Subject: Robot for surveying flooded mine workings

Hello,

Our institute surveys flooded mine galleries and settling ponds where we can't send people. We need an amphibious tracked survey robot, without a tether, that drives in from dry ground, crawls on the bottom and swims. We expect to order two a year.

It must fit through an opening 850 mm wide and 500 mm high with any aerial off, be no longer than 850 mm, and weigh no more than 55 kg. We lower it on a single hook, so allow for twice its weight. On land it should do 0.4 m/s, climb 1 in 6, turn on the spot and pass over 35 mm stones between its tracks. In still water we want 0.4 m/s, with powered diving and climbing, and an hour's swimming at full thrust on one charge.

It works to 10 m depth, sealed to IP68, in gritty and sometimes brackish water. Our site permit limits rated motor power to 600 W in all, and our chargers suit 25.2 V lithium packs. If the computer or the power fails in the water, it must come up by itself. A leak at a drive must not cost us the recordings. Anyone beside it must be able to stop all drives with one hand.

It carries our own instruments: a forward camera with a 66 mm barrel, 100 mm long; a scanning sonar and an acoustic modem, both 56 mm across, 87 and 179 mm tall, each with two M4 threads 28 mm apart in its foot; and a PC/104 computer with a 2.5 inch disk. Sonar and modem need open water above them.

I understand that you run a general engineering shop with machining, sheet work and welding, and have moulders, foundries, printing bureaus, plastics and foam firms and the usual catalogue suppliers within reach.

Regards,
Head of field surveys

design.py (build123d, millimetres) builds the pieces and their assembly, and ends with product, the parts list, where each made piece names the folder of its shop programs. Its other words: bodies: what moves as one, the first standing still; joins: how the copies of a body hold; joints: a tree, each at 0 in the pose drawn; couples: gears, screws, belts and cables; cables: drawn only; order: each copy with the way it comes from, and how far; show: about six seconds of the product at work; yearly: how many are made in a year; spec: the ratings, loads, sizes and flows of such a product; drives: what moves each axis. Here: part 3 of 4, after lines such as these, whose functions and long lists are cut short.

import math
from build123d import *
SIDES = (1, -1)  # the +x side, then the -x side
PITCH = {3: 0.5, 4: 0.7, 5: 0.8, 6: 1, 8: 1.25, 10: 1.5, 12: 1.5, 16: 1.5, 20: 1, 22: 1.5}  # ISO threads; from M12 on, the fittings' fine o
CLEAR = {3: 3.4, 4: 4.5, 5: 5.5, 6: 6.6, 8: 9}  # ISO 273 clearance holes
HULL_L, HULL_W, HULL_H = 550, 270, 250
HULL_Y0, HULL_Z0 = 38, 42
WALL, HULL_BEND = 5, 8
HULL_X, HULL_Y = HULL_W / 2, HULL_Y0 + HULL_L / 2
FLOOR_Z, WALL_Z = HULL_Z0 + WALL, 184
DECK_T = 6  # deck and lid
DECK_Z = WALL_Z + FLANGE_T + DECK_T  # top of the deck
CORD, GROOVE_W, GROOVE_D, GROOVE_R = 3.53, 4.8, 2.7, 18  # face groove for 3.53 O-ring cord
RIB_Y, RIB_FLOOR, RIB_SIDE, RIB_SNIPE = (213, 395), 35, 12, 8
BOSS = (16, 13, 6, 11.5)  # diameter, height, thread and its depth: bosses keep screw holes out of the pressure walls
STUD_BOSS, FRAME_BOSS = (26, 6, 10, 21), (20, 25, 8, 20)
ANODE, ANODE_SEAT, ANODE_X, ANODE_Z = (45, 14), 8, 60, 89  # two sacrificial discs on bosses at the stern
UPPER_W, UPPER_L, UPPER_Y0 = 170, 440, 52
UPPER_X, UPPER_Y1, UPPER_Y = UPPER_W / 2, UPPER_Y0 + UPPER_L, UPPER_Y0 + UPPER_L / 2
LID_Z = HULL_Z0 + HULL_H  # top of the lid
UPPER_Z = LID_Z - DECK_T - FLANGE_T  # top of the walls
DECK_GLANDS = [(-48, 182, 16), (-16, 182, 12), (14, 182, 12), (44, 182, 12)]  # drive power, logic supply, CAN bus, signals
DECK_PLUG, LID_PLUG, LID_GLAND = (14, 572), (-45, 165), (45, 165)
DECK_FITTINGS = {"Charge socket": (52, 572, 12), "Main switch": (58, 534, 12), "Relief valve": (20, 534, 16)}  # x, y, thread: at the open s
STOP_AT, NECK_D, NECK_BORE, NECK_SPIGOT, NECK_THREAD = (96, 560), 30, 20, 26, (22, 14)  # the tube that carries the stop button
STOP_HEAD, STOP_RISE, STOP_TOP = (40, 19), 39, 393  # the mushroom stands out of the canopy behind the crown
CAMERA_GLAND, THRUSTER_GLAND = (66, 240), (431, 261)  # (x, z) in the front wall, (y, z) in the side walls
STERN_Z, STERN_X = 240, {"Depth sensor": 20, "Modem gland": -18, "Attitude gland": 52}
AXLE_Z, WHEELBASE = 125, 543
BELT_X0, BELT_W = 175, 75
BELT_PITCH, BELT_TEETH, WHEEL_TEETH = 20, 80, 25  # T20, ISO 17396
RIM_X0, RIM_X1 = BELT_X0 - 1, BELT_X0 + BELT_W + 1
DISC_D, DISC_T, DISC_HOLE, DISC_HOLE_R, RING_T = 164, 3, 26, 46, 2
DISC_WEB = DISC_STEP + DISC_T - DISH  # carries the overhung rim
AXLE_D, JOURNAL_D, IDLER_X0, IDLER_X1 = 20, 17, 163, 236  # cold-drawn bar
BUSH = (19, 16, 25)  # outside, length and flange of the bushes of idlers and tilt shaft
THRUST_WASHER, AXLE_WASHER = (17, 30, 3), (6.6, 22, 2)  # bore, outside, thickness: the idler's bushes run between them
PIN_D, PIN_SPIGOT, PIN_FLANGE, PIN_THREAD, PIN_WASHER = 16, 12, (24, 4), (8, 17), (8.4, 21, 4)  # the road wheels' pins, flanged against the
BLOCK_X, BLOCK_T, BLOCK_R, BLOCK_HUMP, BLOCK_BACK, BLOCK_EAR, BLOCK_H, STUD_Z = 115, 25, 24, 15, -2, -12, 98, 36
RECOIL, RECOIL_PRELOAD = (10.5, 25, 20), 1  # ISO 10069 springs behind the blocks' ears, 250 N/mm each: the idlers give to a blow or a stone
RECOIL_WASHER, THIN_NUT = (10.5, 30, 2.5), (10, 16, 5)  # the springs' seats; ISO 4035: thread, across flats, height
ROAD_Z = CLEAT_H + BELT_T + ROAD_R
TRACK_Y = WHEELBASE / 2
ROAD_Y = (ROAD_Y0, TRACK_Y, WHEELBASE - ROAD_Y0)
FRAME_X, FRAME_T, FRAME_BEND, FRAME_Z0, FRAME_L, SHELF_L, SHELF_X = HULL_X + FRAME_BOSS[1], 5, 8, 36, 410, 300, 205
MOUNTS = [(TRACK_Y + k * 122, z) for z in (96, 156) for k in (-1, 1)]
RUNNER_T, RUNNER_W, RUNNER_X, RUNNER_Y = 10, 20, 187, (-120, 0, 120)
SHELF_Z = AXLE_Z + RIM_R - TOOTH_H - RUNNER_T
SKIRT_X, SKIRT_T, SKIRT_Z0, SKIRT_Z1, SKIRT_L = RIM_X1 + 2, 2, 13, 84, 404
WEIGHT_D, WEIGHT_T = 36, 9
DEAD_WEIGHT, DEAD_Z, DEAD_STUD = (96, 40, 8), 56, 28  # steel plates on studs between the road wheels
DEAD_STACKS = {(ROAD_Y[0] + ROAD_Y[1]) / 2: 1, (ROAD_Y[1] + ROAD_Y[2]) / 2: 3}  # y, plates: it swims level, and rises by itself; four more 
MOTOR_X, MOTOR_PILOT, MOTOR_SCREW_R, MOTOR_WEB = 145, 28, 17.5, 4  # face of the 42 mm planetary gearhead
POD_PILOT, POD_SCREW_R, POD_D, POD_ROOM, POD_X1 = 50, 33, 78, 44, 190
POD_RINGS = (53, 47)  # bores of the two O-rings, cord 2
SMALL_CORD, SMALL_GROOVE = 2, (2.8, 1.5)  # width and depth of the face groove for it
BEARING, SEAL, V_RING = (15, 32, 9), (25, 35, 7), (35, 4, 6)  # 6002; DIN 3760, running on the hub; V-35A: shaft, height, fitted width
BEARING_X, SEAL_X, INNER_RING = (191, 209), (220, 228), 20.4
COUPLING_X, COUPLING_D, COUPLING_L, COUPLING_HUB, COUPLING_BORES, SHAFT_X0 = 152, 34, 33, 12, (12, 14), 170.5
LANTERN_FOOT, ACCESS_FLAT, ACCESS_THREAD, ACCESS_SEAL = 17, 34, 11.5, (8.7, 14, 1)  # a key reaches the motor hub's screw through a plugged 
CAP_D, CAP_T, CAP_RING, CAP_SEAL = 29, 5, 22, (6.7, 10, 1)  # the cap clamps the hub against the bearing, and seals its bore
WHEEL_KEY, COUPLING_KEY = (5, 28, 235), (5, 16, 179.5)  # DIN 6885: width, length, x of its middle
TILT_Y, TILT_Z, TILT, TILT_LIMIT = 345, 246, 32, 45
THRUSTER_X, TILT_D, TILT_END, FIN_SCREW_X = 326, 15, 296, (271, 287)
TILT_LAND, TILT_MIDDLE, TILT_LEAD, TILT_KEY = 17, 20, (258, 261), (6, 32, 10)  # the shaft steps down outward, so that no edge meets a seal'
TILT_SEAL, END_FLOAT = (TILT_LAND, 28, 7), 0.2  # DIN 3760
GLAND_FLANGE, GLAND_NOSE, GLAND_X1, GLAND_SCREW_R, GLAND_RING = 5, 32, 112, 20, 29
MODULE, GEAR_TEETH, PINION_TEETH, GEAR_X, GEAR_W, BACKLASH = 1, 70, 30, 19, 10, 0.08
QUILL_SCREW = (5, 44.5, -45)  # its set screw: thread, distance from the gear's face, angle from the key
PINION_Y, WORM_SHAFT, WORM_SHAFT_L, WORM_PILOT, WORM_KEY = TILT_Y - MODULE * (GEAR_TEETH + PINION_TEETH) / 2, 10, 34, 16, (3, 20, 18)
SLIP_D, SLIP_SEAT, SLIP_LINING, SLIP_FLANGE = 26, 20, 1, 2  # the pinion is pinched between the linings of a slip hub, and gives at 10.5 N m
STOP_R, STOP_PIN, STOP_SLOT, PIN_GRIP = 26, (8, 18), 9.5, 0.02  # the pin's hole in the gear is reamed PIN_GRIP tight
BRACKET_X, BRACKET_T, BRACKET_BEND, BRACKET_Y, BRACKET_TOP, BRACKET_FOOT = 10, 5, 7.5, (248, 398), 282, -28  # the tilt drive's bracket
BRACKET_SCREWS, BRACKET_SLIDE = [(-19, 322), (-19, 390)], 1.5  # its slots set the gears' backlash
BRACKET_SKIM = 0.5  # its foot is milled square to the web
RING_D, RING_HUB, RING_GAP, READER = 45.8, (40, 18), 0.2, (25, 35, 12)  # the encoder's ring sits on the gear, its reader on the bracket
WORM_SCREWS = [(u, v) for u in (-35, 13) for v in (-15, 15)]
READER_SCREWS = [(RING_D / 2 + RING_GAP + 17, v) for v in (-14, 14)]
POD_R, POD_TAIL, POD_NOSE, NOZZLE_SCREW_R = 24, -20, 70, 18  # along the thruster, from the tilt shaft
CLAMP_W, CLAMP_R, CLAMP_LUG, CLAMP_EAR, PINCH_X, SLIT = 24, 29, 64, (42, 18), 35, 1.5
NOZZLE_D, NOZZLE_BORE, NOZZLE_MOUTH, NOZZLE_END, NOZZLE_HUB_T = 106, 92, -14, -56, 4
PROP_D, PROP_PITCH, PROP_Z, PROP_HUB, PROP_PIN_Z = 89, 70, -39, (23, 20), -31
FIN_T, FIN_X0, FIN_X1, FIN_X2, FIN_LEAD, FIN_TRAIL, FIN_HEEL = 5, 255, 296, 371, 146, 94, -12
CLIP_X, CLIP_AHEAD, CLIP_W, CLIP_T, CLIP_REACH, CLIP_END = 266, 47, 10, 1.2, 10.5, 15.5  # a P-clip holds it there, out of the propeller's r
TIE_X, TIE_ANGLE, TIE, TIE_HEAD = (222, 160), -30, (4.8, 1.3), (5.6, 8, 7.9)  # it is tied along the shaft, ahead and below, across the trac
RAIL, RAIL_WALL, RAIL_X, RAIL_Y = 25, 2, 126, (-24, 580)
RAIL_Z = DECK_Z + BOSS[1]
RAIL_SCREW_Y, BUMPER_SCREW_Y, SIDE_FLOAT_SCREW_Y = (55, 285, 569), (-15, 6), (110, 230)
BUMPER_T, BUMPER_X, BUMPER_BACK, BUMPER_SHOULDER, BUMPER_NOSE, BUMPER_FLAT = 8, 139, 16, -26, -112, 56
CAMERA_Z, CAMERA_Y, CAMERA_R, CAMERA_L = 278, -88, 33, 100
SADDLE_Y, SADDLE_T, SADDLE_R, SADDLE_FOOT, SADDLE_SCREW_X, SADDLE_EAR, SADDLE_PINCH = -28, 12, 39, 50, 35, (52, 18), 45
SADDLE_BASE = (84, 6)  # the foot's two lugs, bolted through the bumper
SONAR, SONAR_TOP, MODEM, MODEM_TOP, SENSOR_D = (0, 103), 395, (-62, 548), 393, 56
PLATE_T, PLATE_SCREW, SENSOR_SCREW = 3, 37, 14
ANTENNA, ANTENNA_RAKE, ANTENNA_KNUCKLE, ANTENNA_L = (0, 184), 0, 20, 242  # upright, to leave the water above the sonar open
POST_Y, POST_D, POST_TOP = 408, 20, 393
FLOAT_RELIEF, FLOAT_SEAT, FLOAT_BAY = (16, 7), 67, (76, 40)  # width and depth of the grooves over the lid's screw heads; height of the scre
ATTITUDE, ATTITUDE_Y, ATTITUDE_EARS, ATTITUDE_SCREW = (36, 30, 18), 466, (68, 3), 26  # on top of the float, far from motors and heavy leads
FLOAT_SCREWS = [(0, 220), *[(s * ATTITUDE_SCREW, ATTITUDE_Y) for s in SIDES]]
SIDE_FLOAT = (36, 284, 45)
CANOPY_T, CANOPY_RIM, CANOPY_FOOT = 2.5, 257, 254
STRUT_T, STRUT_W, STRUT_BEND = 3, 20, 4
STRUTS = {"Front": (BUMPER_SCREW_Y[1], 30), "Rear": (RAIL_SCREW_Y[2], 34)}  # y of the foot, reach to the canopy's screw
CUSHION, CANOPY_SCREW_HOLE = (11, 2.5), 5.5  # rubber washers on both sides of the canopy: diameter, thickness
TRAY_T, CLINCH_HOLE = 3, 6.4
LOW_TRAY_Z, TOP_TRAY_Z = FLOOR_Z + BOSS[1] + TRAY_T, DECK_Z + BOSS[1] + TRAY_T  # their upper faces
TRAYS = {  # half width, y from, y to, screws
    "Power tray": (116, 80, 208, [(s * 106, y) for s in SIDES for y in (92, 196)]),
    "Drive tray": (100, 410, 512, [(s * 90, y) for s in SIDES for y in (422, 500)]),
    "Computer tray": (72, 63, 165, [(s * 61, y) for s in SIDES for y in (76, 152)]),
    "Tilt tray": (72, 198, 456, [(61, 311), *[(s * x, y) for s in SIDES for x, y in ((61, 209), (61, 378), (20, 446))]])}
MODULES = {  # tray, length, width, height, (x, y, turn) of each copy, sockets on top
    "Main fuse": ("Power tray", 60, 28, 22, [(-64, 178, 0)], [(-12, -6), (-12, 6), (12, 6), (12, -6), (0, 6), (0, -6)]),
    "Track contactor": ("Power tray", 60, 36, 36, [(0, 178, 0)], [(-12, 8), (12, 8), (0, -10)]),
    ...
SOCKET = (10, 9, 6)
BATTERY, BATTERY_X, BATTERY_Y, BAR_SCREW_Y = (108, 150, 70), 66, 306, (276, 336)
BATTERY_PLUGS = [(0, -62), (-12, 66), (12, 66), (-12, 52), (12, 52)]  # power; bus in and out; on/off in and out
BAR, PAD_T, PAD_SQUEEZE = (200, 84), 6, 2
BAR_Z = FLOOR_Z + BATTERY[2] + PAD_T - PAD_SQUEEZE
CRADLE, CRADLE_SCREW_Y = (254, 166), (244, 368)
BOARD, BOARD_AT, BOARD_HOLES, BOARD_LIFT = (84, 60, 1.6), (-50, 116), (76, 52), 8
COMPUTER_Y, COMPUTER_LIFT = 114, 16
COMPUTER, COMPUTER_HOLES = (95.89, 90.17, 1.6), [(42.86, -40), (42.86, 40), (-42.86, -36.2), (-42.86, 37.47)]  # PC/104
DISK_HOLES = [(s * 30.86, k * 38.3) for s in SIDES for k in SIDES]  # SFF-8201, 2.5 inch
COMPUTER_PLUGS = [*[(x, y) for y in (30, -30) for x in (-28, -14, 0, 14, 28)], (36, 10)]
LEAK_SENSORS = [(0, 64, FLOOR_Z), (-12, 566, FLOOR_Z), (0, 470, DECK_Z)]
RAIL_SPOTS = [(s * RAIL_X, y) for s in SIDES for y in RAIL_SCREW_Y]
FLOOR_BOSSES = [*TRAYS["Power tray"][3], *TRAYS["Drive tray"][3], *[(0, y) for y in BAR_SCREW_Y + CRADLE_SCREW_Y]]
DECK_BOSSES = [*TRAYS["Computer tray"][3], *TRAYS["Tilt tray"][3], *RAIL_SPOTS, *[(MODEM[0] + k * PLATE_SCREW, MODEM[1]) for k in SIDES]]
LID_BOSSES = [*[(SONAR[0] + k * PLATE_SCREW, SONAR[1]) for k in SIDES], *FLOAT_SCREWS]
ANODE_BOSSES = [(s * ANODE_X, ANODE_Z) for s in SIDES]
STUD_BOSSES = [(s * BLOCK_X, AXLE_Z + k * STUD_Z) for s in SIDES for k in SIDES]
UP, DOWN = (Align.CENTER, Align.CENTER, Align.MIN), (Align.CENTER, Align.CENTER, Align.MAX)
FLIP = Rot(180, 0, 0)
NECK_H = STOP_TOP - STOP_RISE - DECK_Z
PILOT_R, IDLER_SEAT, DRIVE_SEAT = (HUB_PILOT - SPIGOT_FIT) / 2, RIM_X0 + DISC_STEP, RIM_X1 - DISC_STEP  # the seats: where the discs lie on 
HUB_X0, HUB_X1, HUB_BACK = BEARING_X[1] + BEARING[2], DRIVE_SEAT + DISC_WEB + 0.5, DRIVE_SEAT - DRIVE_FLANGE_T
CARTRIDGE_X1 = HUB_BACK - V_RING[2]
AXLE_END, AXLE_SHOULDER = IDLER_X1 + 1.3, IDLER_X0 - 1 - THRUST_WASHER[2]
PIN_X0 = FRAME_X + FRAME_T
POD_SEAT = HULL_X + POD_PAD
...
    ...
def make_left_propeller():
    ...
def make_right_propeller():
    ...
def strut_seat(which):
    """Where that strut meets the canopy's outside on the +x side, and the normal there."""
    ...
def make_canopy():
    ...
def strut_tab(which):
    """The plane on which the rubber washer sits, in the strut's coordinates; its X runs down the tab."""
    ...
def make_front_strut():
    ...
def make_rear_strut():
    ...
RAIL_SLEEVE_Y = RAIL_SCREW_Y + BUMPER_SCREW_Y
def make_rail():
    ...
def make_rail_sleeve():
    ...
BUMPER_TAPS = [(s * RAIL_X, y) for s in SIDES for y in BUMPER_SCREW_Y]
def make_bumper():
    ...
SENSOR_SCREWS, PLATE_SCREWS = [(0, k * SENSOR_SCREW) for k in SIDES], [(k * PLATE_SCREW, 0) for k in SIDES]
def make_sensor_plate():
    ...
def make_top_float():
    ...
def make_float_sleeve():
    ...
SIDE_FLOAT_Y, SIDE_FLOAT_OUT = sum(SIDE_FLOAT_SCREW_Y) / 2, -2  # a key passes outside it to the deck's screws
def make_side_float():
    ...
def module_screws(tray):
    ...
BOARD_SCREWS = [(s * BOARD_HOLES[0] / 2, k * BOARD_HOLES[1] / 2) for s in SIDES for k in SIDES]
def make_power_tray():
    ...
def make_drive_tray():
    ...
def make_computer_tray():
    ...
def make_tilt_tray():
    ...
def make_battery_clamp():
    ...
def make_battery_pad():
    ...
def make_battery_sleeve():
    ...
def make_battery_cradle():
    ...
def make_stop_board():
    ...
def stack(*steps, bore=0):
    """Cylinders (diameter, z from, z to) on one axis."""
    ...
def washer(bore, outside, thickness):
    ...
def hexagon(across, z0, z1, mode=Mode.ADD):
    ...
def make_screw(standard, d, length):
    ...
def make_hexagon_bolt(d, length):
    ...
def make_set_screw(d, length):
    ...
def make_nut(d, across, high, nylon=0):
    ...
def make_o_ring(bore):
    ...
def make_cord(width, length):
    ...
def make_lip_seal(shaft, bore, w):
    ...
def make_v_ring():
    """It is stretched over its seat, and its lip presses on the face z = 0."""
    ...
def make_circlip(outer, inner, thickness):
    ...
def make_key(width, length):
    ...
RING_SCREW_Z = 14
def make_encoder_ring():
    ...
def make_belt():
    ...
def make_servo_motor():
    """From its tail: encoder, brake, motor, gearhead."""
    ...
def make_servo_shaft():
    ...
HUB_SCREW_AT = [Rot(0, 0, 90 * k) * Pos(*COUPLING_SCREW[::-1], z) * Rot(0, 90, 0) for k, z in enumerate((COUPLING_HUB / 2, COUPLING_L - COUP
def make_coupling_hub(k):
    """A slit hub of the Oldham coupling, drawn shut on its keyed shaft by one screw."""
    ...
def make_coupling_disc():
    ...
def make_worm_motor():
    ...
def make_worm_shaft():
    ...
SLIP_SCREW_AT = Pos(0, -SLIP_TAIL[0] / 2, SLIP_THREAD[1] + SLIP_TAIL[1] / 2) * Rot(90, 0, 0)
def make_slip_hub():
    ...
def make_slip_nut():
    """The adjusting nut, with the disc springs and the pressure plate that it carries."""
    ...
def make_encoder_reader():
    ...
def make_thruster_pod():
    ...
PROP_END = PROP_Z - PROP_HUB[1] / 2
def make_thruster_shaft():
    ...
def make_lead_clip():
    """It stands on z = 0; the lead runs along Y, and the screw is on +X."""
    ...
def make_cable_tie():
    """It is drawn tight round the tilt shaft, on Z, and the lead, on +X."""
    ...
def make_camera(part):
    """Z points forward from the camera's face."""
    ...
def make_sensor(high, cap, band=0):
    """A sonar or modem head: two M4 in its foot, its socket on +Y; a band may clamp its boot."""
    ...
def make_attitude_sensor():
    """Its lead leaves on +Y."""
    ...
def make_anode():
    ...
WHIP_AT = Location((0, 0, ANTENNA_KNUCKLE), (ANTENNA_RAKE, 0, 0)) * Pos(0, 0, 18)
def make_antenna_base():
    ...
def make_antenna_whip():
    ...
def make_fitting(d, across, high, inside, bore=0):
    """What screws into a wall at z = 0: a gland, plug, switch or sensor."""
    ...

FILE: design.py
STOP_TAIL = 30


def make_stop_button():
    r, (d, high), (thread, depth) = NECK_D / 2, STOP_HEAD, NECK_THREAD
    with BuildPart() as button:
        revolve(half_section([(0, -STOP_TAIL), (9, -STOP_TAIL), (9, 3 - depth), (thread / 2, 3 - depth, 0.5), (thread / 2, 0), (r, 0), (r, 11, 1), (8, 11),
                              (8, STOP_RISE - high), (d / 2, STOP_RISE - high, 2), (d / 2, STOP_RISE), (0, STOP_RISE)]), Axis.Z)
        fillet(button.edges().sort_by(Axis.Z)[-1], 7)
    return button.part


def make_eye_bolt():
    with BuildPart() as bolt:
        revolve(half_section([(0, -13), (4, -13, 0.7), (4, 0), (10, 0), (10, 2.7), (2.2, 6), (0, 6)]), Axis.Z)
        with Locations(Location((0, 0, 18), (0, 90, 0))):
            Torus(14, 4)
    return bolt.part


def sockets(spots, z):
    with Locations(*[(*p, z) for p in spots]):
        Box(*SOCKET, align=UP)


def make_module(name):
    _, length, width, high, _, plugs = MODULES[name]
    with BuildPart() as module:
        Box(length, width, 2, align=UP)
        Box(length - 20, width, high, align=UP)
        sockets(plugs, high)
        drill(face_up(2), [(k * (length / 2 - 5), 0) for k in SIDES], CLEAR[3], 2)
    return module.part


def make_block(size, plugs, screws=(), d=0, depth=0):
    """A card or disk, with its sockets on top and its screw holes from below."""
    with BuildPart() as block:
        Box(*size, align=UP)
        if plugs:
            sockets(plugs, size[2])
        if screws:
            drill(face_up(depth), screws, d, depth)
    return block.part


def make_battery():
    with BuildPart() as pack:
        Box(*BATTERY, align=UP)
        fillet(pack.edges().filter_by(Axis.Z), 6)
        sockets(BATTERY_PLUGS, BATTERY[2])
    return pack.part


def make_computer():
    with BuildPart() as card:
        add(make_block(COMPUTER, COMPUTER_PLUGS, COMPUTER_HOLES, 3.2, COMPUTER[2]))
        with Locations(*[(x, 0, 1.6) for x in range(-24, 25, 6)]):  # the processor's heat sink
            Box(2, 36, 10, align=UP)
    return card.part


def make_pillar(high):
    with BuildPart() as pillar:
        hexagon(5.5, 0, high)
        Cylinder(1.5, 6, align=DOWN)
        drill(face_up(high), [(0, 0)], 3, 6)
    return pillar.part


# ======== Where each copy stands
def across(s, y, z, turn=0):
    """Z runs outboard from the centre plane on side s; X is turned up from aft by turn."""
    return Location(Plane((0, y, z), (0, math.cos(math.radians(turn)), math.sin(math.radians(turn))), (s, 0, 0)))


def both(y, z, *places, turn=0):
    return [across(s, y, z, turn) * p for s in SIDES for p in places]


def on(spots, z, turn=Rot()):
    return [Pos(p[0], p[1], z) * turn for p in spots]


def within(frames, places):
    return [f * p for f in frames for p in places]


def out(z):
    return Pos(0, 0, z)


FORWARD, AFT = Rot(90, 0, 0), Rot(-90, 0, 0)  # Z turned to -Y and +Y
DRIVE_TURN = 90 + WHEELBASE % BELT_PITCH / BELT_PITCH * 360 / WHEEL_TEETH  # a land of the wheel between two teeth of the belt
PINION_TURN = ((90 + TILT) / 360 * GEAR_TEETH % 1 + 7.5) * 360 / PINION_TEETH
IDLERS, DRIVES, PODS = both(0, AXLE_Z, Pos(), turn=90), both(WHEELBASE, AXLE_Z, Pos(), turn=DRIVE_TURN), both(WHEELBASE, AXLE_Z, Pos(), turn=90)
ROADS = [across(s, y, ROAD_Z) for s in SIDES for y in ROAD_Y]
GLANDS, TILTS = both(TILT_Y, TILT_Z, Pos()), both(TILT_Y, TILT_Z, Pos(), turn=90 - TILT)
THRUSTERS = [Location((s * THRUSTER_X, TILT_Y, TILT_Z), (90 - TILT, 0, 0)) for s in SIDES]
CLAMPS = [THRUSTERS[0], THRUSTERS[1] * Rot(0, 0, 180)]
PINION_AT, WORM_AT = across(1, PINION_Y, TILT_Z, PINION_TURN), across(1, PINION_Y, TILT_Z) * out(BRACKET_X)
READER_AT, GEAR_AT, RING_AT = across(-1, TILT_Y, TILT_Z) * out(-BRACKET_X), TILTS[1] * out(-GEAR_X - GEAR_W), TILTS[1] * out(-RING_X) * Rot(0, 0, 90 + QUILL_SCREW[2])
DEAD_STUDS = [(across(s, y + k * DEAD_STUD, DEAD_Z), count) for s in SIDES for y, count in DEAD_STACKS.items() for k in SIDES]
CAMERA_AT, SADDLE_AT = Pos(0, CAMERA_Y, CAMERA_Z) * FORWARD, Pos(0, SADDLE_Y, CAMERA_Z) * FORWARD
PLATES = [Pos(*SONAR, LID_Z + BOSS[1]), Pos(*MODEM, DECK_Z + BOSS[1])]
STUDS, ANODES = [Pos(x, 0, z) for x, z in STUD_BOSSES], [Pos(x, HULL_Y0 + HULL_L, z) * AFT for x, z in ANODE_BOSSES]
RECOIL_Y = BLOCK_BACK + RECOIL[2] - RECOIL_PRELOAD  # the springs' rear ends
SLIP_AT = PINION_AT * out(GEAR_X)
CLIPS = [t * Location(Plane((s * (CLIP_X - THRUSTER_X), CLAMP_W / 2 + FIN_T, CLIP_AHEAD), (s, 0, 0), (0, 1, 0))) for s, t in zip(SIDES, THRUSTERS)]
STRUT_AT = {w: [Location((s * RAIL_X, STRUTS[w][0], RAIL_Z + RAIL), (0, 0, math.degrees(math.atan2(n.Y, s * n.X)))) for s in SIDES]
            for w in STRUTS for n in [strut_seat(w)[1]]}
TABS = [p * strut_tab(w).location for w in STRUTS for p in STRUT_AT[w]]
TRAY_Z = {"Power tray": LOW_TRAY_Z, "Drive tray": LOW_TRAY_Z, "Computer tray": TOP_TRAY_Z, "Tilt tray": TOP_TRAY_Z}
BOARD_Z, COMPUTER_Z = LOW_TRAY_Z + BOARD_LIFT, TOP_TRAY_Z + COMPUTER_LIFT
BOARD_SPOTS, COMPUTER_SPOTS = [(BOARD_AT[0] + u, BOARD_AT[1] + v) for u, v in BOARD_SCREWS], moved(COMPUTER_HOLES, -COMPUTER_Y)
SIDE_FLOAT_SPOTS = [(s * RAIL_X, y) for s in SIDES for y in SIDE_FLOAT_SCREW_Y]
SIDE_FLOAT_TOP, FLOAT_TOP = RAIL_Z + RAIL + SIDE_FLOAT[2], LID_Z + FLOAT_SEAT
UPRIGHT = Location(Plane.YZ)

AT = {
    "Hull tray": [Location((0, HULL_Y, HULL_Z0), (0, 0, 90))],
    "Hull side": [Pos(x, 0, 0) * UPRIGHT for x in (HULL_X - WALL, -HULL_X)],
    "Hull rib": [Pos(0, y + WALL, FLOOR_Z) * FORWARD for y in RIB_Y],
    "Hull flange": [Pos(0, HULL_Y, WALL_Z)],
    "Floor boss": on(FLOOR_BOSSES, FLOOR_Z),
    "Stud boss": within(STUDS, [Pos(0, HULL_Y0, 0) * FORWARD]),
    "Anode boss": ANODES,
    "Anode": within(ANODES, [out(BOSS[1])]),
    "Anode screw": within(ANODES, [out(BOSS[1] + ANODE_SEAT)]),
    "Frame boss": [across(s, y, z) * out(HULL_X) for s in SIDES for y, z in MOUNTS],
    "Pod pad": within(PODS, [out(HULL_X)]),
    "Deck": [Pos(0, HULL_Y, DECK_Z - DECK_T)],
    "Deck boss": on(DECK_BOSSES, DECK_Z),
    "Stop neck": on([STOP_AT], DECK_Z),
    "Upper side": [Pos(x, 0, 0) * UPRIGHT for x in (UPPER_X - WALL, -UPPER_X)],
    "Tilt pad": within(GLANDS, [out(UPPER_X)]),
    "Upper front": [Pos(0, UPPER_Y0 + WALL, 0) * FORWARD],
    "Upper rear": [Pos(0, UPPER_Y1, 0) * FORWARD],
    "Upper flange": [Pos(0, UPPER_Y, UPPER_Z)],
    "Lid": [Pos(0, UPPER_Y, LID_Z - DECK_T)],
    "Lid boss": on(LID_BOSSES, LID_Z),
    "Lifting post": [Pos(0, POST_Y, LID_Z)],
    "Deck seal": [Pos(0, HULL_Y, DECK_Z - DECK_T - GROOVE_D + CORD / 2)],
    "Lid seal": [Pos(0, UPPER_Y, LID_Z - DECK_T - GROOVE_D + CORD / 2)],
    "Deck screw": on(moved(lid_screws(HULL_W, HULL_L), -HULL_Y), DECK_Z),
    "Lid screw": on(moved(lid_screws(UPPER_W, UPPER_L), -UPPER_Y), LID_Z),
    "Power gland": on(DECK_GLANDS[:1], DECK_Z),
    "Gland": [*on(DECK_GLANDS[1:], DECK_Z), *on([LID_GLAND], LID_Z), Pos(CAMERA_GLAND[0], UPPER_Y0, CAMERA_GLAND[1]) * FORWARD,
              *[Pos(STERN_X[name], UPPER_Y1, STERN_Z) * AFT for name in ("Modem gland", "Attitude gland")], *both(*THRUSTER_GLAND, out(UPPER_X))],
    "Test plug": [Pos(*DECK_PLUG, DECK_Z), Pos(*LID_PLUG, LID_Z)],
    "Depth sensor": [Pos(STERN_X["Depth sensor"], UPPER_Y1, STERN_Z) * AFT],
    "Stop switch": on([STOP_AT], DECK_Z + NECK_H),
    **{name: on([spot], DECK_Z) for name, spot in DECK_FITTINGS.items()},
    # drive pods
    "Motor lantern": PODS,
    "Servo motor": within(PODS, [out(MOTOR_X)]),
    "Servo shaft": within(DRIVES, [out(MOTOR_X)]),
    "Motor screw": within(PODS, on(MOTOR_SCREWS, MOTOR_X + MOTOR_WEB)),
    **{name: within(DRIVES, [out(COUPLING_X)]) for name in ("Coupling motor hub", "Coupling wheel hub", "Coupling disc")},

    **{name: within(DRIVES, [out(COUPLING_X) * place]) for name, place in zip(("Motor hub screw", "Wheel hub screw"), HUB_SCREW_AT)},
    "Access seal": within(PODS, [ACCESS.location]),
    "Access plug": within(PODS, [ACCESS.location * out(ACCESS_SEAL[2])]),
    "Pod O-ring": within(PODS, [out(POD_SEAT + SMALL_GROOVE[1] / 2)]),
    "Cartridge O-ring": within(PODS, [out(POD_X1 - SMALL_GROOVE[1] / 2)]),
    "Pod screw": within(PODS, on(POD_SCREWS, POD_X2)),
    "Bearing cartridge": PODS,
    "Cartridge screw": within(PODS, on(CARTRIDGE_SCREWS, POD_X2)),
    "Drive seal": within(PODS, [out(x) for x in SEAL_X]),
    "Bearing outer ring": within(PODS, [out(x) for x in BEARING_X]),
    "Bearing inner ring": within(DRIVES, [out(x) for x in BEARING_X]),
    "Bore circlip": within(PODS, [out(BEARING_X[0] - 1.25)]),
    "Drive shaft": DRIVES,
    "Coupling key": within(DRIVES, [Pos(STUB_R - KEY_DEPTH[5], 0, COUPLING_KEY[2])]),
    "Wheel key": within(DRIVES, [Pos(SEAT_R - KEY_DEPTH[5], 0, WHEEL_KEY[2])]),
    # wheels and tracks
    "Drive hub": DRIVES,
    "Hub V-ring": within(DRIVES, [out(CARTRIDGE_X1)]),
    "Drive rim": within(DRIVES, [out(RIM_X0)]),
    "Drive disc": within(DRIVES, [out(RIM_X1)]),
    "Drive rim screw": within(DRIVES, on(RIM_SCREWS, RIM_X1 + DISC_T)),
    "Drive hub screw": within(DRIVES, on(HUB_SCREWS, DRIVE_SEAT + DISC_WEB)),
    "Wheel cap": within(DRIVES, [out(HUB_X1)]),
    "Cap O-ring": within(DRIVES, [out(HUB_X1 + SMALL_GROOVE[1] / 2)]),
    "Cap seal": within(DRIVES, [out(HUB_X1 + CAP_T)]),
    "Drive end screw": within(DRIVES, [out(HUB_X1 + CAP_T + CAP_SEAL[2])]),
    "Idler axle": IDLERS[:1],
    "Axle block": [Pos(s * BLOCK_X - BLOCK_T / 2, 0, AXLE_Z) * UPRIGHT for s in SIDES],
    "Axle set screw": [Pos(s * BLOCK_X, -AXLE_D / 2 - 12, AXLE_Z) * FORWARD for s in SIDES],
    "Tension screw": within(STUDS, [Pos(0, BLOCK_EAR, 0) * FORWARD]),
    "Recoil spring": within(STUDS, [Pos(0, BLOCK_BACK - RECOIL_PRELOAD / 2, 0) * AFT]),
    "Recoil washer": within(STUDS, [Pos(0, RECOIL_Y, 0) * AFT]),
    "Spring nut": within(STUDS, [Pos(0, RECOIL_Y + RECOIL_WASHER[2], 0) * AFT]),
    "Lock nut": within(STUDS, [Pos(0, HULL_Y0 - STUD_BOSS[1] - THIN_NUT[2], 0) * AFT]),
    "Thrust washer": within(IDLERS, [out(AXLE_SHOULDER)]),
    "Idler hub": IDLERS,
    "Idler bush": within(IDLERS, [out(IDLER_X0) * FLIP, out(IDLER_X1)]),
    "Idler rim": within(IDLERS, [out(RIM_X0)]),
    "Idler disc": within(IDLERS, [out(RIM_X0) * FLIP]),
    "Idler rim screw": within(IDLERS, on(RIM_SCREWS, RIM_X0 - DISC_T, FLIP)),
    "Idler hub screw": within(IDLERS, on(HUB_SCREWS, IDLER_SEAT - DISC_WEB, FLIP)),
    "Guide ring": within(IDLERS, [out(RIM_X1)]),
    "Guide ring screw": within(IDLERS, on(RIM_SCREWS, RIM_X1 + RING_T)),
    "Axle washer": within(IDLERS, [out(AXLE_END)]),
    "Axle end screw": within(IDLERS, [out(AXLE_END + AXLE_WASHER[2])]),
    "Track frame": both(TRACK_Y, 0, out(FRAME_X), turn=90),
    "Trim weight": [across(s, y, z) * out(PIN_X0) for s in SIDES for y, z in MOUNTS[:2]],
    "Weight screw": [across(s, y, z) * out(PIN_X0 + WEIGHT_T) for s in SIDES for y, z in MOUNTS[:2]],
    "Frame screw": [across(s, y, z) * out(PIN_X0) for s in SIDES for y, z in MOUNTS[2:]],
    "Weight stud": [place * out(FRAME_X) * FLIP for place, _ in DEAD_STUDS],
    "Dead weight": [across(s, y, DEAD_Z) * out(PIN_X0 + k * DEAD_WEIGHT[2]) for s in SIDES for y, count in DEAD_STACKS.items() for k in range(count)],
    "Weight nut": [place * out(PIN_X0 + count * DEAD_WEIGHT[2]) for place, count in DEAD_STUDS],
    "Runner": [Location((s * RUNNER_X, TRACK_Y, SHELF_Z), (0, 0, 90)) for s in SIDES],
    "Runner screw": on([(s * RUNNER_X, TRACK_Y + y) for s in SIDES for y in RUNNER_Y], SHELF_Z + RUNNER_T - (RUNNER_SINK - 8.96) / 2),
    "Road pin": ROADS,
    "Road wheel": ROADS,
    "Road pin washer": within(ROADS, [out(FRAME_X) * FLIP]),
    "Road pin screw": within(ROADS, [out(FRAME_X - PIN_WASHER[2]) * FLIP]),
    "Skirt": [Pos(x, TRACK_Y, 0) * UPRIGHT for x in (SKIRT_X, -SKIRT_X - SKIRT_T)],
    "Skirt screw": within(ROADS, [out(SKIRT_X + SKIRT_T)]),
    "Belt": [Pos(x, 0, 0) * UPRIGHT for x in (BELT_X0, -BELT_X0 - BELT_W)],
    # tilt
    "Tilt cartridge": GLANDS,
    "Tilt O-ring": within(GLANDS, [out(GLAND_SEAT + SMALL_GROOVE[1] / 2)]),
    "Tilt cartridge screw": within(GLANDS, on(GLAND_SCREWS, GLAND_SEAT + GLAND_FLANGE)),
    "Tilt bush": within(GLANDS, [out(GLAND_X0) * FLIP]),
    "Tilt seal": within(GLANDS, [out(x) for x in TILT_SEAL_X]),
    "Tilt shaft": TILTS[:1],
    "Tilt key": [TILTS[0] * Pos(TILT_MIDDLE / 2 - KEY_DEPTH[TILT_KEY[0]], 0, TILT_KEY[2])],
    "Tilt gear": [GEAR_AT],
    "Gear screw": [GEAR_AT * QUILL_SCREW_AT.location],
    "Stop pin": [GEAR_AT * Pos(STOP_R, 0, 0)],
    **{name: [SLIP_AT] for name in ("Tilt pinion", "Slip hub", "Slip nut")},
    "Slip lining": [SLIP_AT * FLIP, SLIP_AT * out(GEAR_W)],
    "Slip hub screw": [SLIP_AT * SLIP_SCREW_AT],
    "Worm motor": [WORM_AT],
    "Worm shaft": [PINION_AT * out(BRACKET_X)],
    "Worm motor screw": within([WORM_AT], on(WORM_SCREWS, BRACKET_T)),
    "Tilt bracket": [Pos(0, TILT_Y, TOP_TRAY_Z)],
    "Bracket nut": on(BRACKET_SCREWS, TOP_TRAY_Z - TRAY_T, FLIP),
    "Bracket washer": on(BRACKET_SCREWS, TOP_TRAY_Z + BRACKET_T - BRACKET_SKIM),
    "Bracket screw": on(BRACKET_SCREWS, TOP_TRAY_Z + BRACKET_T - BRACKET_SKIM + 1),
    "Encoder reader": [READER_AT],
    "Reader screw": within([READER_AT], on(READER_SCREWS, READER[2])),
    "Encoder ring": [RING_AT],
    "Encoder screw": [RING_AT * Pos(0, -QUILL_R - 5, RING_SCREW_Z) * FORWARD],
    # thrusters
    "Thruster clamp": CLAMPS,
    "Pinch screw": within([*CLAMPS], [Pos(PINCH_X, CLAMP_EAR[1] / 2, 0) * AFT]) + [SADDLE_AT * Pos(SADDLE_PINCH, SADDLE_EAR[1] / 2, 0) * AFT],
    "Fin": [THRUSTERS[0] * Pos(-THRUSTER_X, CLAMP_W / 2 + FIN_T, 0) * FORWARD, THRUSTERS[1] * Pos(THRUSTER_X, CLAMP_W / 2, 0) * AFT * Rot(0, 0, 180)],
    "Fin screw": [t * Pos(s * (x - THRUSTER_X), CLAMP_W / 2 + FIN_T, 0) * AFT for s, t in zip(SIDES, THRUSTERS) for x in FIN_SCREW_X],
    "Lead clip": CLIPS,
    "Clip washer": within(CLIPS, [Pos(CLIP_REACH, 0, 2 * CLIP_T)]),
    "Clip screw": within(CLIPS, [Pos(CLIP_REACH, 0, 2 * CLIP_T + 0.8)]),
    "Cable tie": both(TILT_Y, TILT_Z, *[out(x) for x in TIE_X], turn=180 - TILT - TIE_ANGLE),
    **{name: THRUSTERS for name in ("Thruster pod", "Thruster shaft", "Nozzle")},
    "Nozzle screw": within(THRUSTERS, on(NOZZLE_SCREWS, POD_TAIL - NOZZLE_HUB_T, FLIP)),
    "Right propeller": THRUSTERS[:1],
    "Left propeller": THRUSTERS[1:],
    "Drive pin": within(THRUSTERS, [Pos(0, 8, PROP_PIN_Z) * FORWARD]),
    "Propeller washer": within(THRUSTERS, [out(PROP_END) * FLIP]),
    "Propeller nut": within(THRUSTERS, [out(PROP_END - 1) * FLIP]),
    # superstructure
    "Rail": on([(s * RAIL_X, 0) for s in SIDES], RAIL_Z + RAIL / 2),
    "Rail sleeve": on([(s * RAIL_X, y) for s in SIDES for y in RAIL_SLEEVE_Y], RAIL_Z + RAIL_WALL),
    "Rail screw": on([p for p in RAIL_SPOTS if p[1] != STRUTS["Rear"][0]], RAIL_Z + RAIL),
    "Bumper": [out(RAIL_Z - BUMPER_T)],
    "Bumper screw": on([p for p in BUMPER_TAPS if p[1] != STRUTS["Front"][0]], RAIL_Z + RAIL),
    **{f"{w} strut": STRUT_AT[w] for w in STRUTS},
    "Strut screw": [p * out(STRUT_T) for w in STRUTS for p in STRUT_AT[w]],
    "Canopy": [Pos()],
    "Canopy cushion": TABS + within(TABS, [out(CUSHION[1] + CANOPY_T)]),
    "Canopy screw": within(TABS, [out(CANOPY_T + 2 * CUSHION[1] - 0.4)]),
    "Canopy nut": within(TABS, [out(-STRUT_T) * FLIP]),
    "Camera clamp": [SADDLE_AT],
    "Camera clamp screw": on([(s * SADDLE_SCREW_X, SADDLE_Y) for s in SIDES], RAIL_Z - BUMPER_T, FLIP),
    "Camera clamp nut": on([(s * SADDLE_SCREW_X, SADDLE_Y) for s in SIDES], RAIL_Z + SADDLE_BASE[1]),
    **{f"Camera {part}": [CAMERA_AT] for part in ("barrel", "bezel", "lens", "lamp", "window")},
    "Sensor plate": PLATES,
    "Sensor screw": within(PLATES, on(SENSOR_SCREWS, 0, FLIP)),
    "Sensor plate screw": within(PLATES, on(PLATE_SCREWS, PLATE_T)),
    "Sonar": [PLATES[0] * out(PLATE_T)],
    "Acoustic modem": [PLATES[1] * out(PLATE_T)],
    "Antenna base": [Pos(*ANTENNA, LID_Z)],
    "Antenna whip": [Pos(*ANTENNA, LID_Z) * WHIP_AT],
    "Eye bolt": [Pos(0, POST_Y, POST_TOP)],
    "Top float": [out(LID_Z)],
    "Float sleeve": on(FLOAT_SCREWS, LID_Z + BOSS[1]),
    "Top float washer": on(FLOAT_SCREWS[:1], FLOAT_TOP),
    "Attitude sensor": [Pos(0, ATTITUDE_Y, FLOAT_TOP)],
    "Top float screw": on(FLOAT_SCREWS[:1], FLOAT_TOP + 1.6) + on(FLOAT_SCREWS[1:], FLOAT_TOP + ATTITUDE_EARS[1]),
    "Side float": [Location((s * RAIL_X, SIDE_FLOAT_Y, RAIL_Z + RAIL), (0, 0, 90 - 90 * s)) for s in SIDES],
    "Side float washer": on(SIDE_FLOAT_SPOTS, SIDE_FLOAT_TOP),
    "Side float screw": on(SIDE_FLOAT_SPOTS, SIDE_FLOAT_TOP + 1.2),
    "Side float nut": on(SIDE_FLOAT_SPOTS, RAIL_Z, FLIP),
    # equipment
    **{name: [out(z - TRAY_T)] for name, z in TRAY_Z.items()},
    "Tray screw": [p for name, z in TRAY_Z.items() for p in on(TRAYS[name][3], z)],
    **{name: [Location((x, y, TRAY_Z[m[0]]), (0, 0, turn)) for x, y, turn in m[4]] for name, m in MODULES.items()},
    "Module screw": [p for name, z in TRAY_Z.items() for p in on(module_screws(name), z + 2)],
    "Battery": on([(s * BATTERY_X, BATTERY_Y) for s in SIDES], FLOOR_Z),
    "Battery cradle": [Pos(0, BATTERY_Y, LOW_TRAY_Z - TRAY_T)],
    "Cradle screw": on([(0, y) for y in CRADLE_SCREW_Y], LOW_TRAY_Z),
    "Battery sleeve": on([(0, y) for y in BAR_SCREW_Y], LOW_TRAY_Z),
    "Battery pad": [Pos(0, BATTERY_Y, BAR_Z - PAD_T)],
    "Battery clamp": [Pos(0, BATTERY_Y, BAR_Z)],
    "Battery screw": on([(0, y) for y in BAR_SCREW_Y], BAR_Z + TRAY_T),
    "Stop board": [Pos(*BOARD_AT, BOARD_Z)],
    "Board pillar": on(BOARD_SPOTS, LOW_TRAY_Z),
    "Board screw": on(BOARD_SPOTS, BOARD_Z + BOARD[2]) + on(COMPUTER_SPOTS, COMPUTER_Z + 1.6),
    "Computer": [Pos(0, COMPUTER_Y, COMPUTER_Z)],
    "Computer pillar": on(COMPUTER_SPOTS, TOP_TRAY_Z),
    "Hard disk": [Pos(0, COMPUTER_Y, TOP_TRAY_Z)],
    "Disk screw": on(moved(DISK_HOLES, -COMPUTER_Y), TOP_TRAY_Z - TRAY_T, FLIP),
    "Moisture sensor": [Pos(*p) for p in LEAK_SENSORS],
}

# All screws are A4-70 stainless. Those in wheels, pods, track frames and thrusters, the set screws and the springs' nuts are set with thread locker;
# the other wet ones with a jointing compound, which keeps the water from between stainless and aluminium.
SCREWS = {
    "Deck screw": ("ISO4762", 5, 14), "Lid screw": ("ISO4762", 5, 14), "Motor screw": ("ISO7380", 4, 12), "Pod screw": ("ISO4762", 5, 55),
    "Cartridge screw": ("ISO4762", 5, 16), "Drive rim screw": ("ISO7380", 4, 10), "Drive hub screw": ("ISO7380", 5, 10), "Drive end screw": ("ISO7380", 6, 16),
    "Idler rim screw": ("ISO7380", 4, 10), "Idler hub screw": ("ISO7380", 5, 12), "Guide ring screw": ("ISO7380", 4, 10), "Axle end screw": ("ISO7380", 6, 12),
    "Weight screw": ("ISO4762", 8, 30), "Frame screw": ("ISO4762", 8, 20), "Runner screw": ("ISO10642", 4, 14), "Road pin screw": ("ISO4762", 8, 20),
    "Skirt screw": ("ISO7380", 6, 12), "Tilt cartridge screw": ("ISO4762", 4, 12), "Worm motor screw": ("ISO7380", 4, 10), "Bracket screw": ("ISO4762", 5, 12),
    "Reader screw": ("ISO4762", 3, 16), "Pinch screw": ("ISO4762", 4, 18), "Fin screw": ("ISO7380", 5, 20), "Nozzle screw": ("ISO4762", 3, 10),
    "Rail screw": ("ISO7380", 6, 35), "Bumper screw": ("ISO7380", 6, 35), "Strut screw": ("ISO7380", 6, 35), "Canopy screw": ("ISO7380", 4, 16),
    "Camera clamp screw": ("ISO7380", 5, 25), "Sensor screw": ("ISO4762", 4, 10), "Sensor plate screw": ("ISO4762", 6, 12), "Top float screw": ("ISO4762", 6, 65),
    "Side float screw": ("ISO4762", 5, 80), "Tray screw": ("ISO7380", 6, 12), "Module screw": ("ISO7380", 3, 6), "Battery screw": ("ISO4762", 6, 70),
    "Cradle screw": ("ISO7380", 6, 12), "Board screw": ("ISO7380", 3, 6), "Disk screw": ("ISO7380", 3, 6), "Tension screw": ("ISO4762", 10, 60),
    "Motor hub screw": ("ISO4762", 5, 14), "Wheel hub screw": ("ISO4762", 5, 14), "Access plug": ("ISO7380", 8, 10), "Anode screw": ("ISO4762", 6, 16),
    "Clip screw": ("ISO7380", 4, 8)}
SET_SCREWS = {"Axle set screw": (6, 12), "Slip hub screw": (4, 4), "Gear screw": (QUILL_SCREW[0], 5), "Encoder screw": (4, 5)}
WEIGHT_STUD = (8, 70)


def placed(name, piece):
    return [place * piece for place in AT[name]]


def screws(name):
    return placed(name, make_screw(*SCREWS[name]) if name in SCREWS else make_set_screw(*SET_SCREWS[name]))


if __name__ == "__main__":
    boss, rim, disc = make_boss(), make_wheel_rim(), make_wheel_disc()
    bush = stack((BUSH[0], 1 - BUSH[1], 0), (BUSH[2], 0, 1), bore=JOURNAL_D + 0.04)
    assembly = Compound(children=[
        *placed("Hull tray", make_hull_tray()),  # Hull tray
        *placed("Hull side", make_hull_side()),  # Hull side
        *placed("Hull rib", make_hull_rib()),  # Hull rib
        *placed("Hull flange", make_hull_flange()),  # Hull flange
        *placed("Floor boss", boss),  # Floor boss
        *placed("Stud boss", make_stud_boss()),  # Stud boss
        *placed("Anode boss", boss),  # Anode boss
        *placed("Anode", make_anode()),  # Anode
        *screws("Anode screw"),  # Anode screw
        *placed("Frame boss", make_frame_boss()),  # Frame boss
        *placed("Pod pad", make_pod_pad()),  # Pod pad
        *placed("Deck", make_deck()),  # Deck
        *placed("Deck boss", boss),  # Deck boss
        *placed("Stop neck", make_stop_neck()),  # Stop neck
        *placed("Upper side", make_upper_side()),  # Upper side
        *placed("Tilt pad", make_tilt_pad()),  # Tilt pad
        *placed("Upper front", make_upper_front()),  # Upper front
        *placed("Upper rear", make_upper_rear()),  # Upper rear
        *placed("Upper flange", make_upper_flange()),  # Upper flange
        *placed("Lid", make_lid()),  # Lid
        *placed("Lid boss", boss),  # Lid boss
        *placed("Lifting post", make_lifting_post()),  # Lifting post
        *placed("Deck seal", make_cord(HULL_W, HULL_L)),  # Deck seal
        *placed("Lid seal", make_cord(UPPER_W, UPPER_L)),  # Lid seal
        *screws("Deck screw"),  # Deck screw
        *screws("Lid screw"),  # Lid screw
        *placed("Power gland", make_fitting(16, 19, 22, 8, 9)),  # Power gland
        *placed("Gland", make_fitting(12, 15, 20, 8, 6.5)),  # Gland
        *placed("Test plug", make_fitting(12, 17, 8, 8)),  # Test plug
        *placed("Stop switch", make_stop_button()),  # Stop switch
        *placed("Depth sensor", make_fitting(12, 17, 14, 16)),  # Depth sensor
        *placed("Charge socket", make_fitting(12, 17, 26, 16)),  # Charge socket
        *placed("Main switch", make_fitting(12, 17, 22, 16)),  # Main switch
        *placed("Relief valve", make_fitting(16, 22, 18, 8)),  # Relief valve
        *placed("Motor lantern", make_motor_lantern()),  # Motor lantern
        *placed("Servo motor", make_servo_motor()),  # Servo motor
        *placed("Servo shaft", make_servo_shaft()),  # Servo shaft
        *screws("Motor screw"),  # Motor screw
        *placed("Coupling motor hub", make_coupling_hub(0)),  # Coupling motor hub
        *placed("Coupling wheel hub", make_coupling_hub(1)),  # Coupling wheel hub
        *placed("Coupling disc", make_coupling_disc()),  # Coupling disc
        *screws("Motor hub screw"),  # Motor hub screw
        *screws("Wheel hub screw"),  # Wheel hub screw
        *placed("Access seal", washer(*ACCESS_SEAL)),  # Access seal
        *screws("Access plug"),  # Access plug
        *placed("Pod O-ring", make_o_ring(POD_RINGS[0])),  # Pod O-ring
        *placed("Cartridge O-ring", make_o_ring(POD_RINGS[1])),  # Cartridge O-ring
        *screws("Pod screw"),  # Pod screw
        *placed("Bearing cartridge", make_bearing_cartridge()),  # Bearing cartridge
        *screws("Cartridge screw"),  # Cartridge screw
        *placed("Drive seal", make_lip_seal(*SEAL)),  # Drive seal
        *placed("Bearing outer ring", stack((BEARING[1], 0, BEARING[2]), bore=21)),  # Bearing outer ring
        *placed("Bearing inner ring", stack((INNER_RING, 0, BEARING[2]), bore=BEARING[0])),  # Bearing inner ring
        *placed("Bore circlip", make_circlip(CLIP_GROOVE[2], 27.5, 1.2)),  # Bore circlip
        *placed("Drive shaft", make_drive_shaft()),  # Drive shaft
        *placed("Coupling key", make_key(*COUPLING_KEY[:2])),  # Coupling key
        *placed("Wheel key", make_key(*WHEEL_KEY[:2])),  # Wheel key
        *placed("Drive hub", make_drive_hub()),  # Drive hub
        *placed("Hub V-ring", make_v_ring()),  # Hub V-ring
        *placed("Drive rim", rim),  # Drive rim
        *placed("Drive disc", disc),  # Drive disc
        *screws("Drive rim screw"),  # Drive rim screw
        *screws("Drive hub screw"),  # Drive hub screw
        *placed("Wheel cap", make_wheel_cap()),  # Wheel cap
        *placed("Cap O-ring", make_o_ring(CAP_RING)),  # Cap O-ring
        *placed("Cap seal", stack((CAP_SEAL[1], 0, CAP_SEAL[2]), bore=CAP_SEAL[0])),  # Cap seal
        *screws("Drive end screw"),  # Drive end screw
        *placed("Idler axle", make_idler_axle()),  # Idler axle
        *placed("Axle block", make_axle_block()),  # Axle block
        *screws("Axle set screw"),  # Axle set screw
        *screws("Tension screw"),  # Tension screw
        *placed("Recoil spring", washer(*RECOIL)),  # Recoil spring
        *placed("Recoil washer", washer(*RECOIL_WASHER)),  # Recoil washer
        *placed("Spring nut", make_nut(*THIN_NUT)),  # Spring nut
        *placed("Lock nut", make_nut(*THIN_NUT)),  # Lock nut
        *placed("Thrust washer", washer(*THRUST_WASHER)),  # Thrust washer
        *placed("Idler hub", make_idler_hub()),  # Idler hub
        *placed("Idler bush", bush),  # Idler bush
        *placed("Idler rim", rim),  # Idler rim
        *placed("Idler disc", disc),  # Idler disc
        *screws("Idler rim screw"),  # Idler rim screw
        *screws("Idler hub screw"),  # Idler hub screw
        *placed("Guide ring", make_guide_ring()),  # Guide ring
        *screws("Guide ring screw"),  # Guide ring screw
        *placed("Axle washer", washer(*AXLE_WASHER)),  # Axle washer
        *screws("Axle end screw"),  # Axle end screw
        *placed("Track frame", make_track_frame()),  # Track frame
        *placed("Trim weight", make_trim_weight()),  # Trim weight
        *screws("Weight screw"),  # Weight screw
        *screws("Frame screw"),  # Frame screw
        *placed("Weight stud", make_hexagon_bolt(*WEIGHT_STUD)),  # Weight stud
        *placed("Dead weight", make_dead_weight()),  # Dead weight
        *placed("Weight nut", make_nut(8, 13, 6.8, 2.4)),  # Weight nut
        *placed("Runner", make_runner()),  # Runner
        *screws("Runner screw"),  # Runner screw
        *placed("Road pin", make_road_pin()),  # Road pin
        *placed("Road wheel", make_road_wheel()),  # Road wheel
        *placed("Road pin washer", stack((PIN_WASHER[1], 0, PIN_WASHER[2]), bore=PIN_WASHER[0])),  # Road pin washer
        *screws("Road pin screw"),  # Road pin screw
        *placed("Skirt", make_skirt()),  # Skirt
        *screws("Skirt screw"),  # Skirt screw
        *placed("Belt", make_belt()),  # Belt
        *placed("Tilt cartridge", make_tilt_cartridge()),  # Tilt cartridge
        *placed("Tilt O-ring", make_o_ring(GLAND_RING)),  # Tilt O-ring
        *screws("Tilt cartridge screw"),  # Tilt cartridge screw
        *placed("Tilt bush", bush),  # Tilt bush
        *placed("Tilt seal", make_lip_seal(*TILT_SEAL)),  # Tilt seal
        *placed("Tilt shaft", make_tilt_shaft()),  # Tilt shaft
        *placed("Tilt key", make_key(*TILT_KEY[:2])),  # Tilt key
        *placed("Tilt gear", make_tilt_gear()),  # Tilt gear
        *screws("Gear screw"),  # Gear screw
        *placed("Stop pin", stack((STOP_PIN[0], 0, STOP_PIN[1]))),  # Stop pin
        *placed("Tilt pinion", make_tilt_pinion()),  # Tilt pinion
        *placed("Slip hub", make_slip_hub()),  # Slip hub
        *placed("Slip lining", washer(SLIP_SEAT + 0.2, SLIP_D, SLIP_LINING)),  # Slip lining
        *placed("Slip nut", make_slip_nut()),  # Slip nut
        *screws("Slip hub screw"),  # Slip hub screw
        *placed("Worm motor", make_worm_motor()),  # Worm motor
        *placed("Worm shaft", make_worm_shaft()),  # Worm shaft
        *screws("Worm motor screw"),  # Worm motor screw
        *placed("Tilt bracket", make_tilt_bracket()),  # Tilt bracket
        *placed("Bracket nut", stack((CLINCH_HOLE, -0.9, 0), (8.7, 0, 2), bore=5)),  # Bracket nut
        *placed("Bracket washer", stack((10, 0, 1), bore=5.3)),  # Bracket washer
        *screws("Bracket screw"),  # Bracket screw
        *placed("Encoder reader", make_encoder_reader()),  # Encoder reader
        *screws("Reader screw"),  # Reader screw
        *placed("Encoder ring", make_encoder_ring()),  # Encoder ring
        *screws("Encoder screw"),  # Encoder screw
        *placed("Thruster clamp", make_thruster_clamp()),  # Thruster clamp
        *screws("Pinch screw"),  # Pinch screw
        *placed("Fin", make_fin()),  # Fin
        *screws("Fin screw"),  # Fin screw
        *placed("Lead clip", make_lead_clip()),  # Lead clip
        *placed("Clip washer", washer(4.3, 9, 0.8)),  # Clip washer
        *screws("Clip screw"),  # Clip screw
        *placed("Cable tie", make_cable_tie()),  # Cable tie
        *placed("Thruster pod", make_thruster_pod()),  # Thruster pod
        *placed("Thruster shaft", make_thruster_shaft()),  # Thruster shaft
        *placed("Nozzle", make_nozzle()),  # Nozzle
        *screws("Nozzle screw"),  # Nozzle screw
        *placed("Right propeller", make_right_propeller()),  # Right propeller
        *placed("Left propeller", make_left_propeller()),  # Left propeller
        *placed("Drive pin", stack((2, 0, 16))),  # Drive pin
        *placed("Propeller washer", stack((10, 0, 1), bore=5.3)),  # Propeller washer
        *placed("Propeller nut", make_nut(5, 8, 4.7, 1.5)),  # Propeller nut
        *placed("Rail", make_rail()),  # Rail
        *placed("Rail sleeve", make_rail_sleeve()),  # Rail sleeve
        *screws("Rail screw"),  # Rail screw
        *placed("Bumper", make_bumper()),  # Bumper
        *screws("Bumper screw"),  # Bumper screw

        *placed("Front strut", make_front_strut()),  # Front strut
        *placed("Rear strut", make_rear_strut()),  # Rear strut
        *screws("Strut screw"),  # Strut screw
        *placed("Canopy", make_canopy()),  # Canopy
        *placed("Canopy cushion", stack((CUSHION[0], 0, CUSHION[1]), bore=4.3)),  # Canopy cushion
        *screws("Canopy screw"),  # Canopy screw
        *placed("Canopy nut", make_nut(4, 7, 3.2, 1.8)),  # Canopy nut
        *placed("Camera clamp", make_camera_clamp()),  # Camera clamp
        *screws("Camera clamp screw"),  # Camera clamp screw
        *placed("Camera clamp nut", make_nut(5, 8, 4.7, 1.5)),  # Camera clamp nut
        *placed("Camera barrel", make_camera("barrel")),  # Camera barrel
        *placed("Camera bezel", make_camera("bezel")),  # Camera bezel
        *placed("Camera lens", make_camera("lens")),  # Camera lens
        *placed("Camera lamp", make_camera("lamp")),  # Camera lamp
        *placed("Camera window", make_camera("window")),  # Camera window
        *placed("Sensor plate", make_sensor_plate()),  # Sensor plate
        *screws("Sensor screw"),  # Sensor screw
        *screws("Sensor plate screw"),  # Sensor plate screw
        *placed("Sonar", make_sensor(SONAR_TOP - LID_Z - BOSS[1] - PLATE_T, 26, 6)),  # Sonar
        *placed("Acoustic modem", make_sensor(MODEM_TOP - DECK_Z - BOSS[1] - PLATE_T, 40)),  # Acoustic modem
        *placed("Antenna base", make_antenna_base()),  # Antenna base
        *placed("Antenna whip", make_antenna_whip()),  # Antenna whip
        *placed("Eye bolt", make_eye_bolt()),  # Eye bolt
        *placed("Top float", make_top_float()),  # Top float
        *placed("Float sleeve", make_float_sleeve()),  # Float sleeve
        *placed("Top float washer", washer(6.4, 18, 1.6)),  # Top float washer
        *placed("Attitude sensor", make_attitude_sensor()),  # Attitude sensor
        *screws("Top float screw"),  # Top float screw
        *placed("Side float", make_side_float()),  # Side float
        *placed("Side float washer", stack((15, 0, 1.2), bore=5.3)),  # Side float washer
        *screws("Side float screw"),  # Side float screw
        *placed("Side float nut", make_nut(5, 8, 4.7, 1.5)),  # Side float nut
        *placed("Power tray", make_power_tray()),  # Power tray
        *placed("Drive tray", make_drive_tray()),  # Drive tray
        *placed("Computer tray", make_computer_tray()),  # Computer tray
        *placed("Tilt tray", make_tilt_tray()),  # Tilt tray
        *screws("Tray screw"),  # Tray screw
        *placed("Main fuse", make_module("Main fuse")),  # Main fuse
        *placed("Track contactor", make_module("Track contactor")),  # Track contactor
        *placed("Thruster contactor", make_module("Thruster contactor")),  # Thruster contactor
        *placed("Bus block", make_module("Bus block")),  # Bus block
        *placed("Converter", make_module("Converter")),  # Converter
        *placed("Servo amplifier", make_module("Servo amplifier")),  # Servo amplifier
        *placed("Charge diode", make_module("Charge diode")),  # Charge diode
        *placed("Thruster controller", make_module("Thruster controller")),  # Thruster controller
        *placed("Tilt driver", make_module("Tilt driver")),  # Tilt driver
        *placed("Radio modem", make_module("Radio modem")),  # Radio modem
        *screws("Module screw"),  # Module screw
        *placed("Battery", make_battery()),  # Battery
        *placed("Battery cradle", make_battery_cradle()),  # Battery cradle
        *screws("Cradle screw"),  # Cradle screw
        *placed("Battery sleeve", make_battery_sleeve()),  # Battery sleeve
        *placed("Battery pad", make_battery_pad()),  # Battery pad
        *placed("Battery clamp", make_battery_clamp()),  # Battery clamp
        *screws("Battery screw"),  # Battery screw
        *placed("Stop board", make_stop_board()),  # Stop board
        *placed("Board pillar", make_pillar(BOARD_LIFT)),  # Board pillar
        *screws("Board screw"),  # Board screw
        *placed("Computer", make_computer()),  # Computer
        *placed("Computer pillar", make_pillar(COMPUTER_LIFT)),  # Computer pillar
        *placed("Hard disk", make_block((69.85, 100, 9.5), [], DISK_HOLES, 3, 4)),  # Hard disk
        *screws("Disk screw"),  # Disk screw
        *placed("Moisture sensor", make_block((40, 16, 3), [(12, 0)])),  # Moisture sensor
    ])


# ======== The product
SHEET, BAR_STOCK, STAINLESS = "aluminium 5052-H32", "aluminium 6061-T6", "stainless steel 316"
BARE, RED, GREEN = "aluminium", "#5e1d17 paint", "#1f5a40 paint"


def made(names, material, finish, folder=None):
    return {n: {"folder": folder or n.lower().replace(" ", "_"), "material": material, "finish": finish} for n in names.split(", ")}


def bought(names, what, material=None, finish=None, grams=None, **more):
    extra = {k: v for k, v in (("material", material), ("finish", finish), ("grams", grams)) if v}
    return {n: {"bought": what, **extra, **more} for n in names.split(", ")}


def tapped(spots, d, z0, z1, male=False):
    return [{"male": male, "d": d, "pitch": PITCH[d], "from": [*p, z0], "to": [*p, z1]} for p in spots]


def tapped_from(place, d, start, end):
    """A female thread that runs down from that place."""
    return [{"male": False, "d": d, "pitch": PITCH[d], "from": list((place * out(-start)).position), "to": list((place * out(-end)).position)}]


def stub(d, length):
    return tapped([(0, 0)], d, 0, -length, True)


SERVO = "DC servo motor 24 V 150 W, graphite brushes, with 42 mm planetary gearhead 120:1 (60 rpm, 12 N m), spring-applied brake 24 V 0.15 N m and encoder"
WORM = "worm gear motor 24 V 10 rpm, 3.5 N m, self-locking, 58 x 40, 10 mm keyed shaft in ball bearings"
POD = "sealed brushless thruster motor 24 V 130 W, 3000 rpm, 48 mm, shaft 8, with a 14 mm wet-mate plug"
ENCODER = "absolute magnetic angle encoder 5 V, SSI, 18 bit: ring with bore 30, and its reader"
CAMERA = "underwater camera 12 V 6 W with ring light, 54 x 30 degrees"
COUPLING = "Oldham coupling 34 x 33, stainless clamp hubs, bronze disc, bores 12 and 14 with keyways, 32 N m"
SLIP = "friction slip hub 26 x 29, bore 10 with keyway, seat 20 x 10, with disc springs, 1 to 6 N m, set to 4.5"
PIECES = {
    **made("Hull tray, Hull side, Hull rib, Power tray, Drive tray, Computer tray, Tilt tray, Battery cradle, Battery clamp, Tilt bracket, Sensor plate, Guide ring", SHEET, BARE),
    **made("Deck, Lid, Upper side, Upper front, Upper rear, Fin", SHEET, RED),
    **made("Hull flange", BAR_STOCK, "#a8322a paint"),
    **made("Upper flange, Lifting post, Tilt pad, Stop neck", BAR_STOCK, RED),
    **made("Floor boss, Anode boss", BAR_STOCK, BARE, "boss"),
    **made("Deck boss, Lid boss", BAR_STOCK, RED, "deck_boss"),
    **made("Stud boss, Frame boss, Pod pad, Motor lantern, Bearing cartridge, Axle block, Tilt cartridge, Thruster clamp", BAR_STOCK, BARE),
    **made("Drive rim", BAR_STOCK, "#39463c hard anodised", "wheel_rim"),
    **made("Idler rim", BAR_STOCK, BARE, "wheel_rim"),
    **made("Drive disc", SHEET, BARE, "wheel_disc"),
    **made("Idler disc", SHEET, "#2b2d2b anodised", "wheel_disc"),
    **made("Idler hub", BAR_STOCK, "#55585a anodised"),
    **made("Track frame, Skirt", SHEET, GREEN),
    **made("Drive shaft, Drive hub, Wheel cap, Idler axle, Road pin, Tilt shaft", STAINLESS, "stainless steel"),
    **made("Road wheel", "acetal (POM)", "#6f7a84 plastic"),
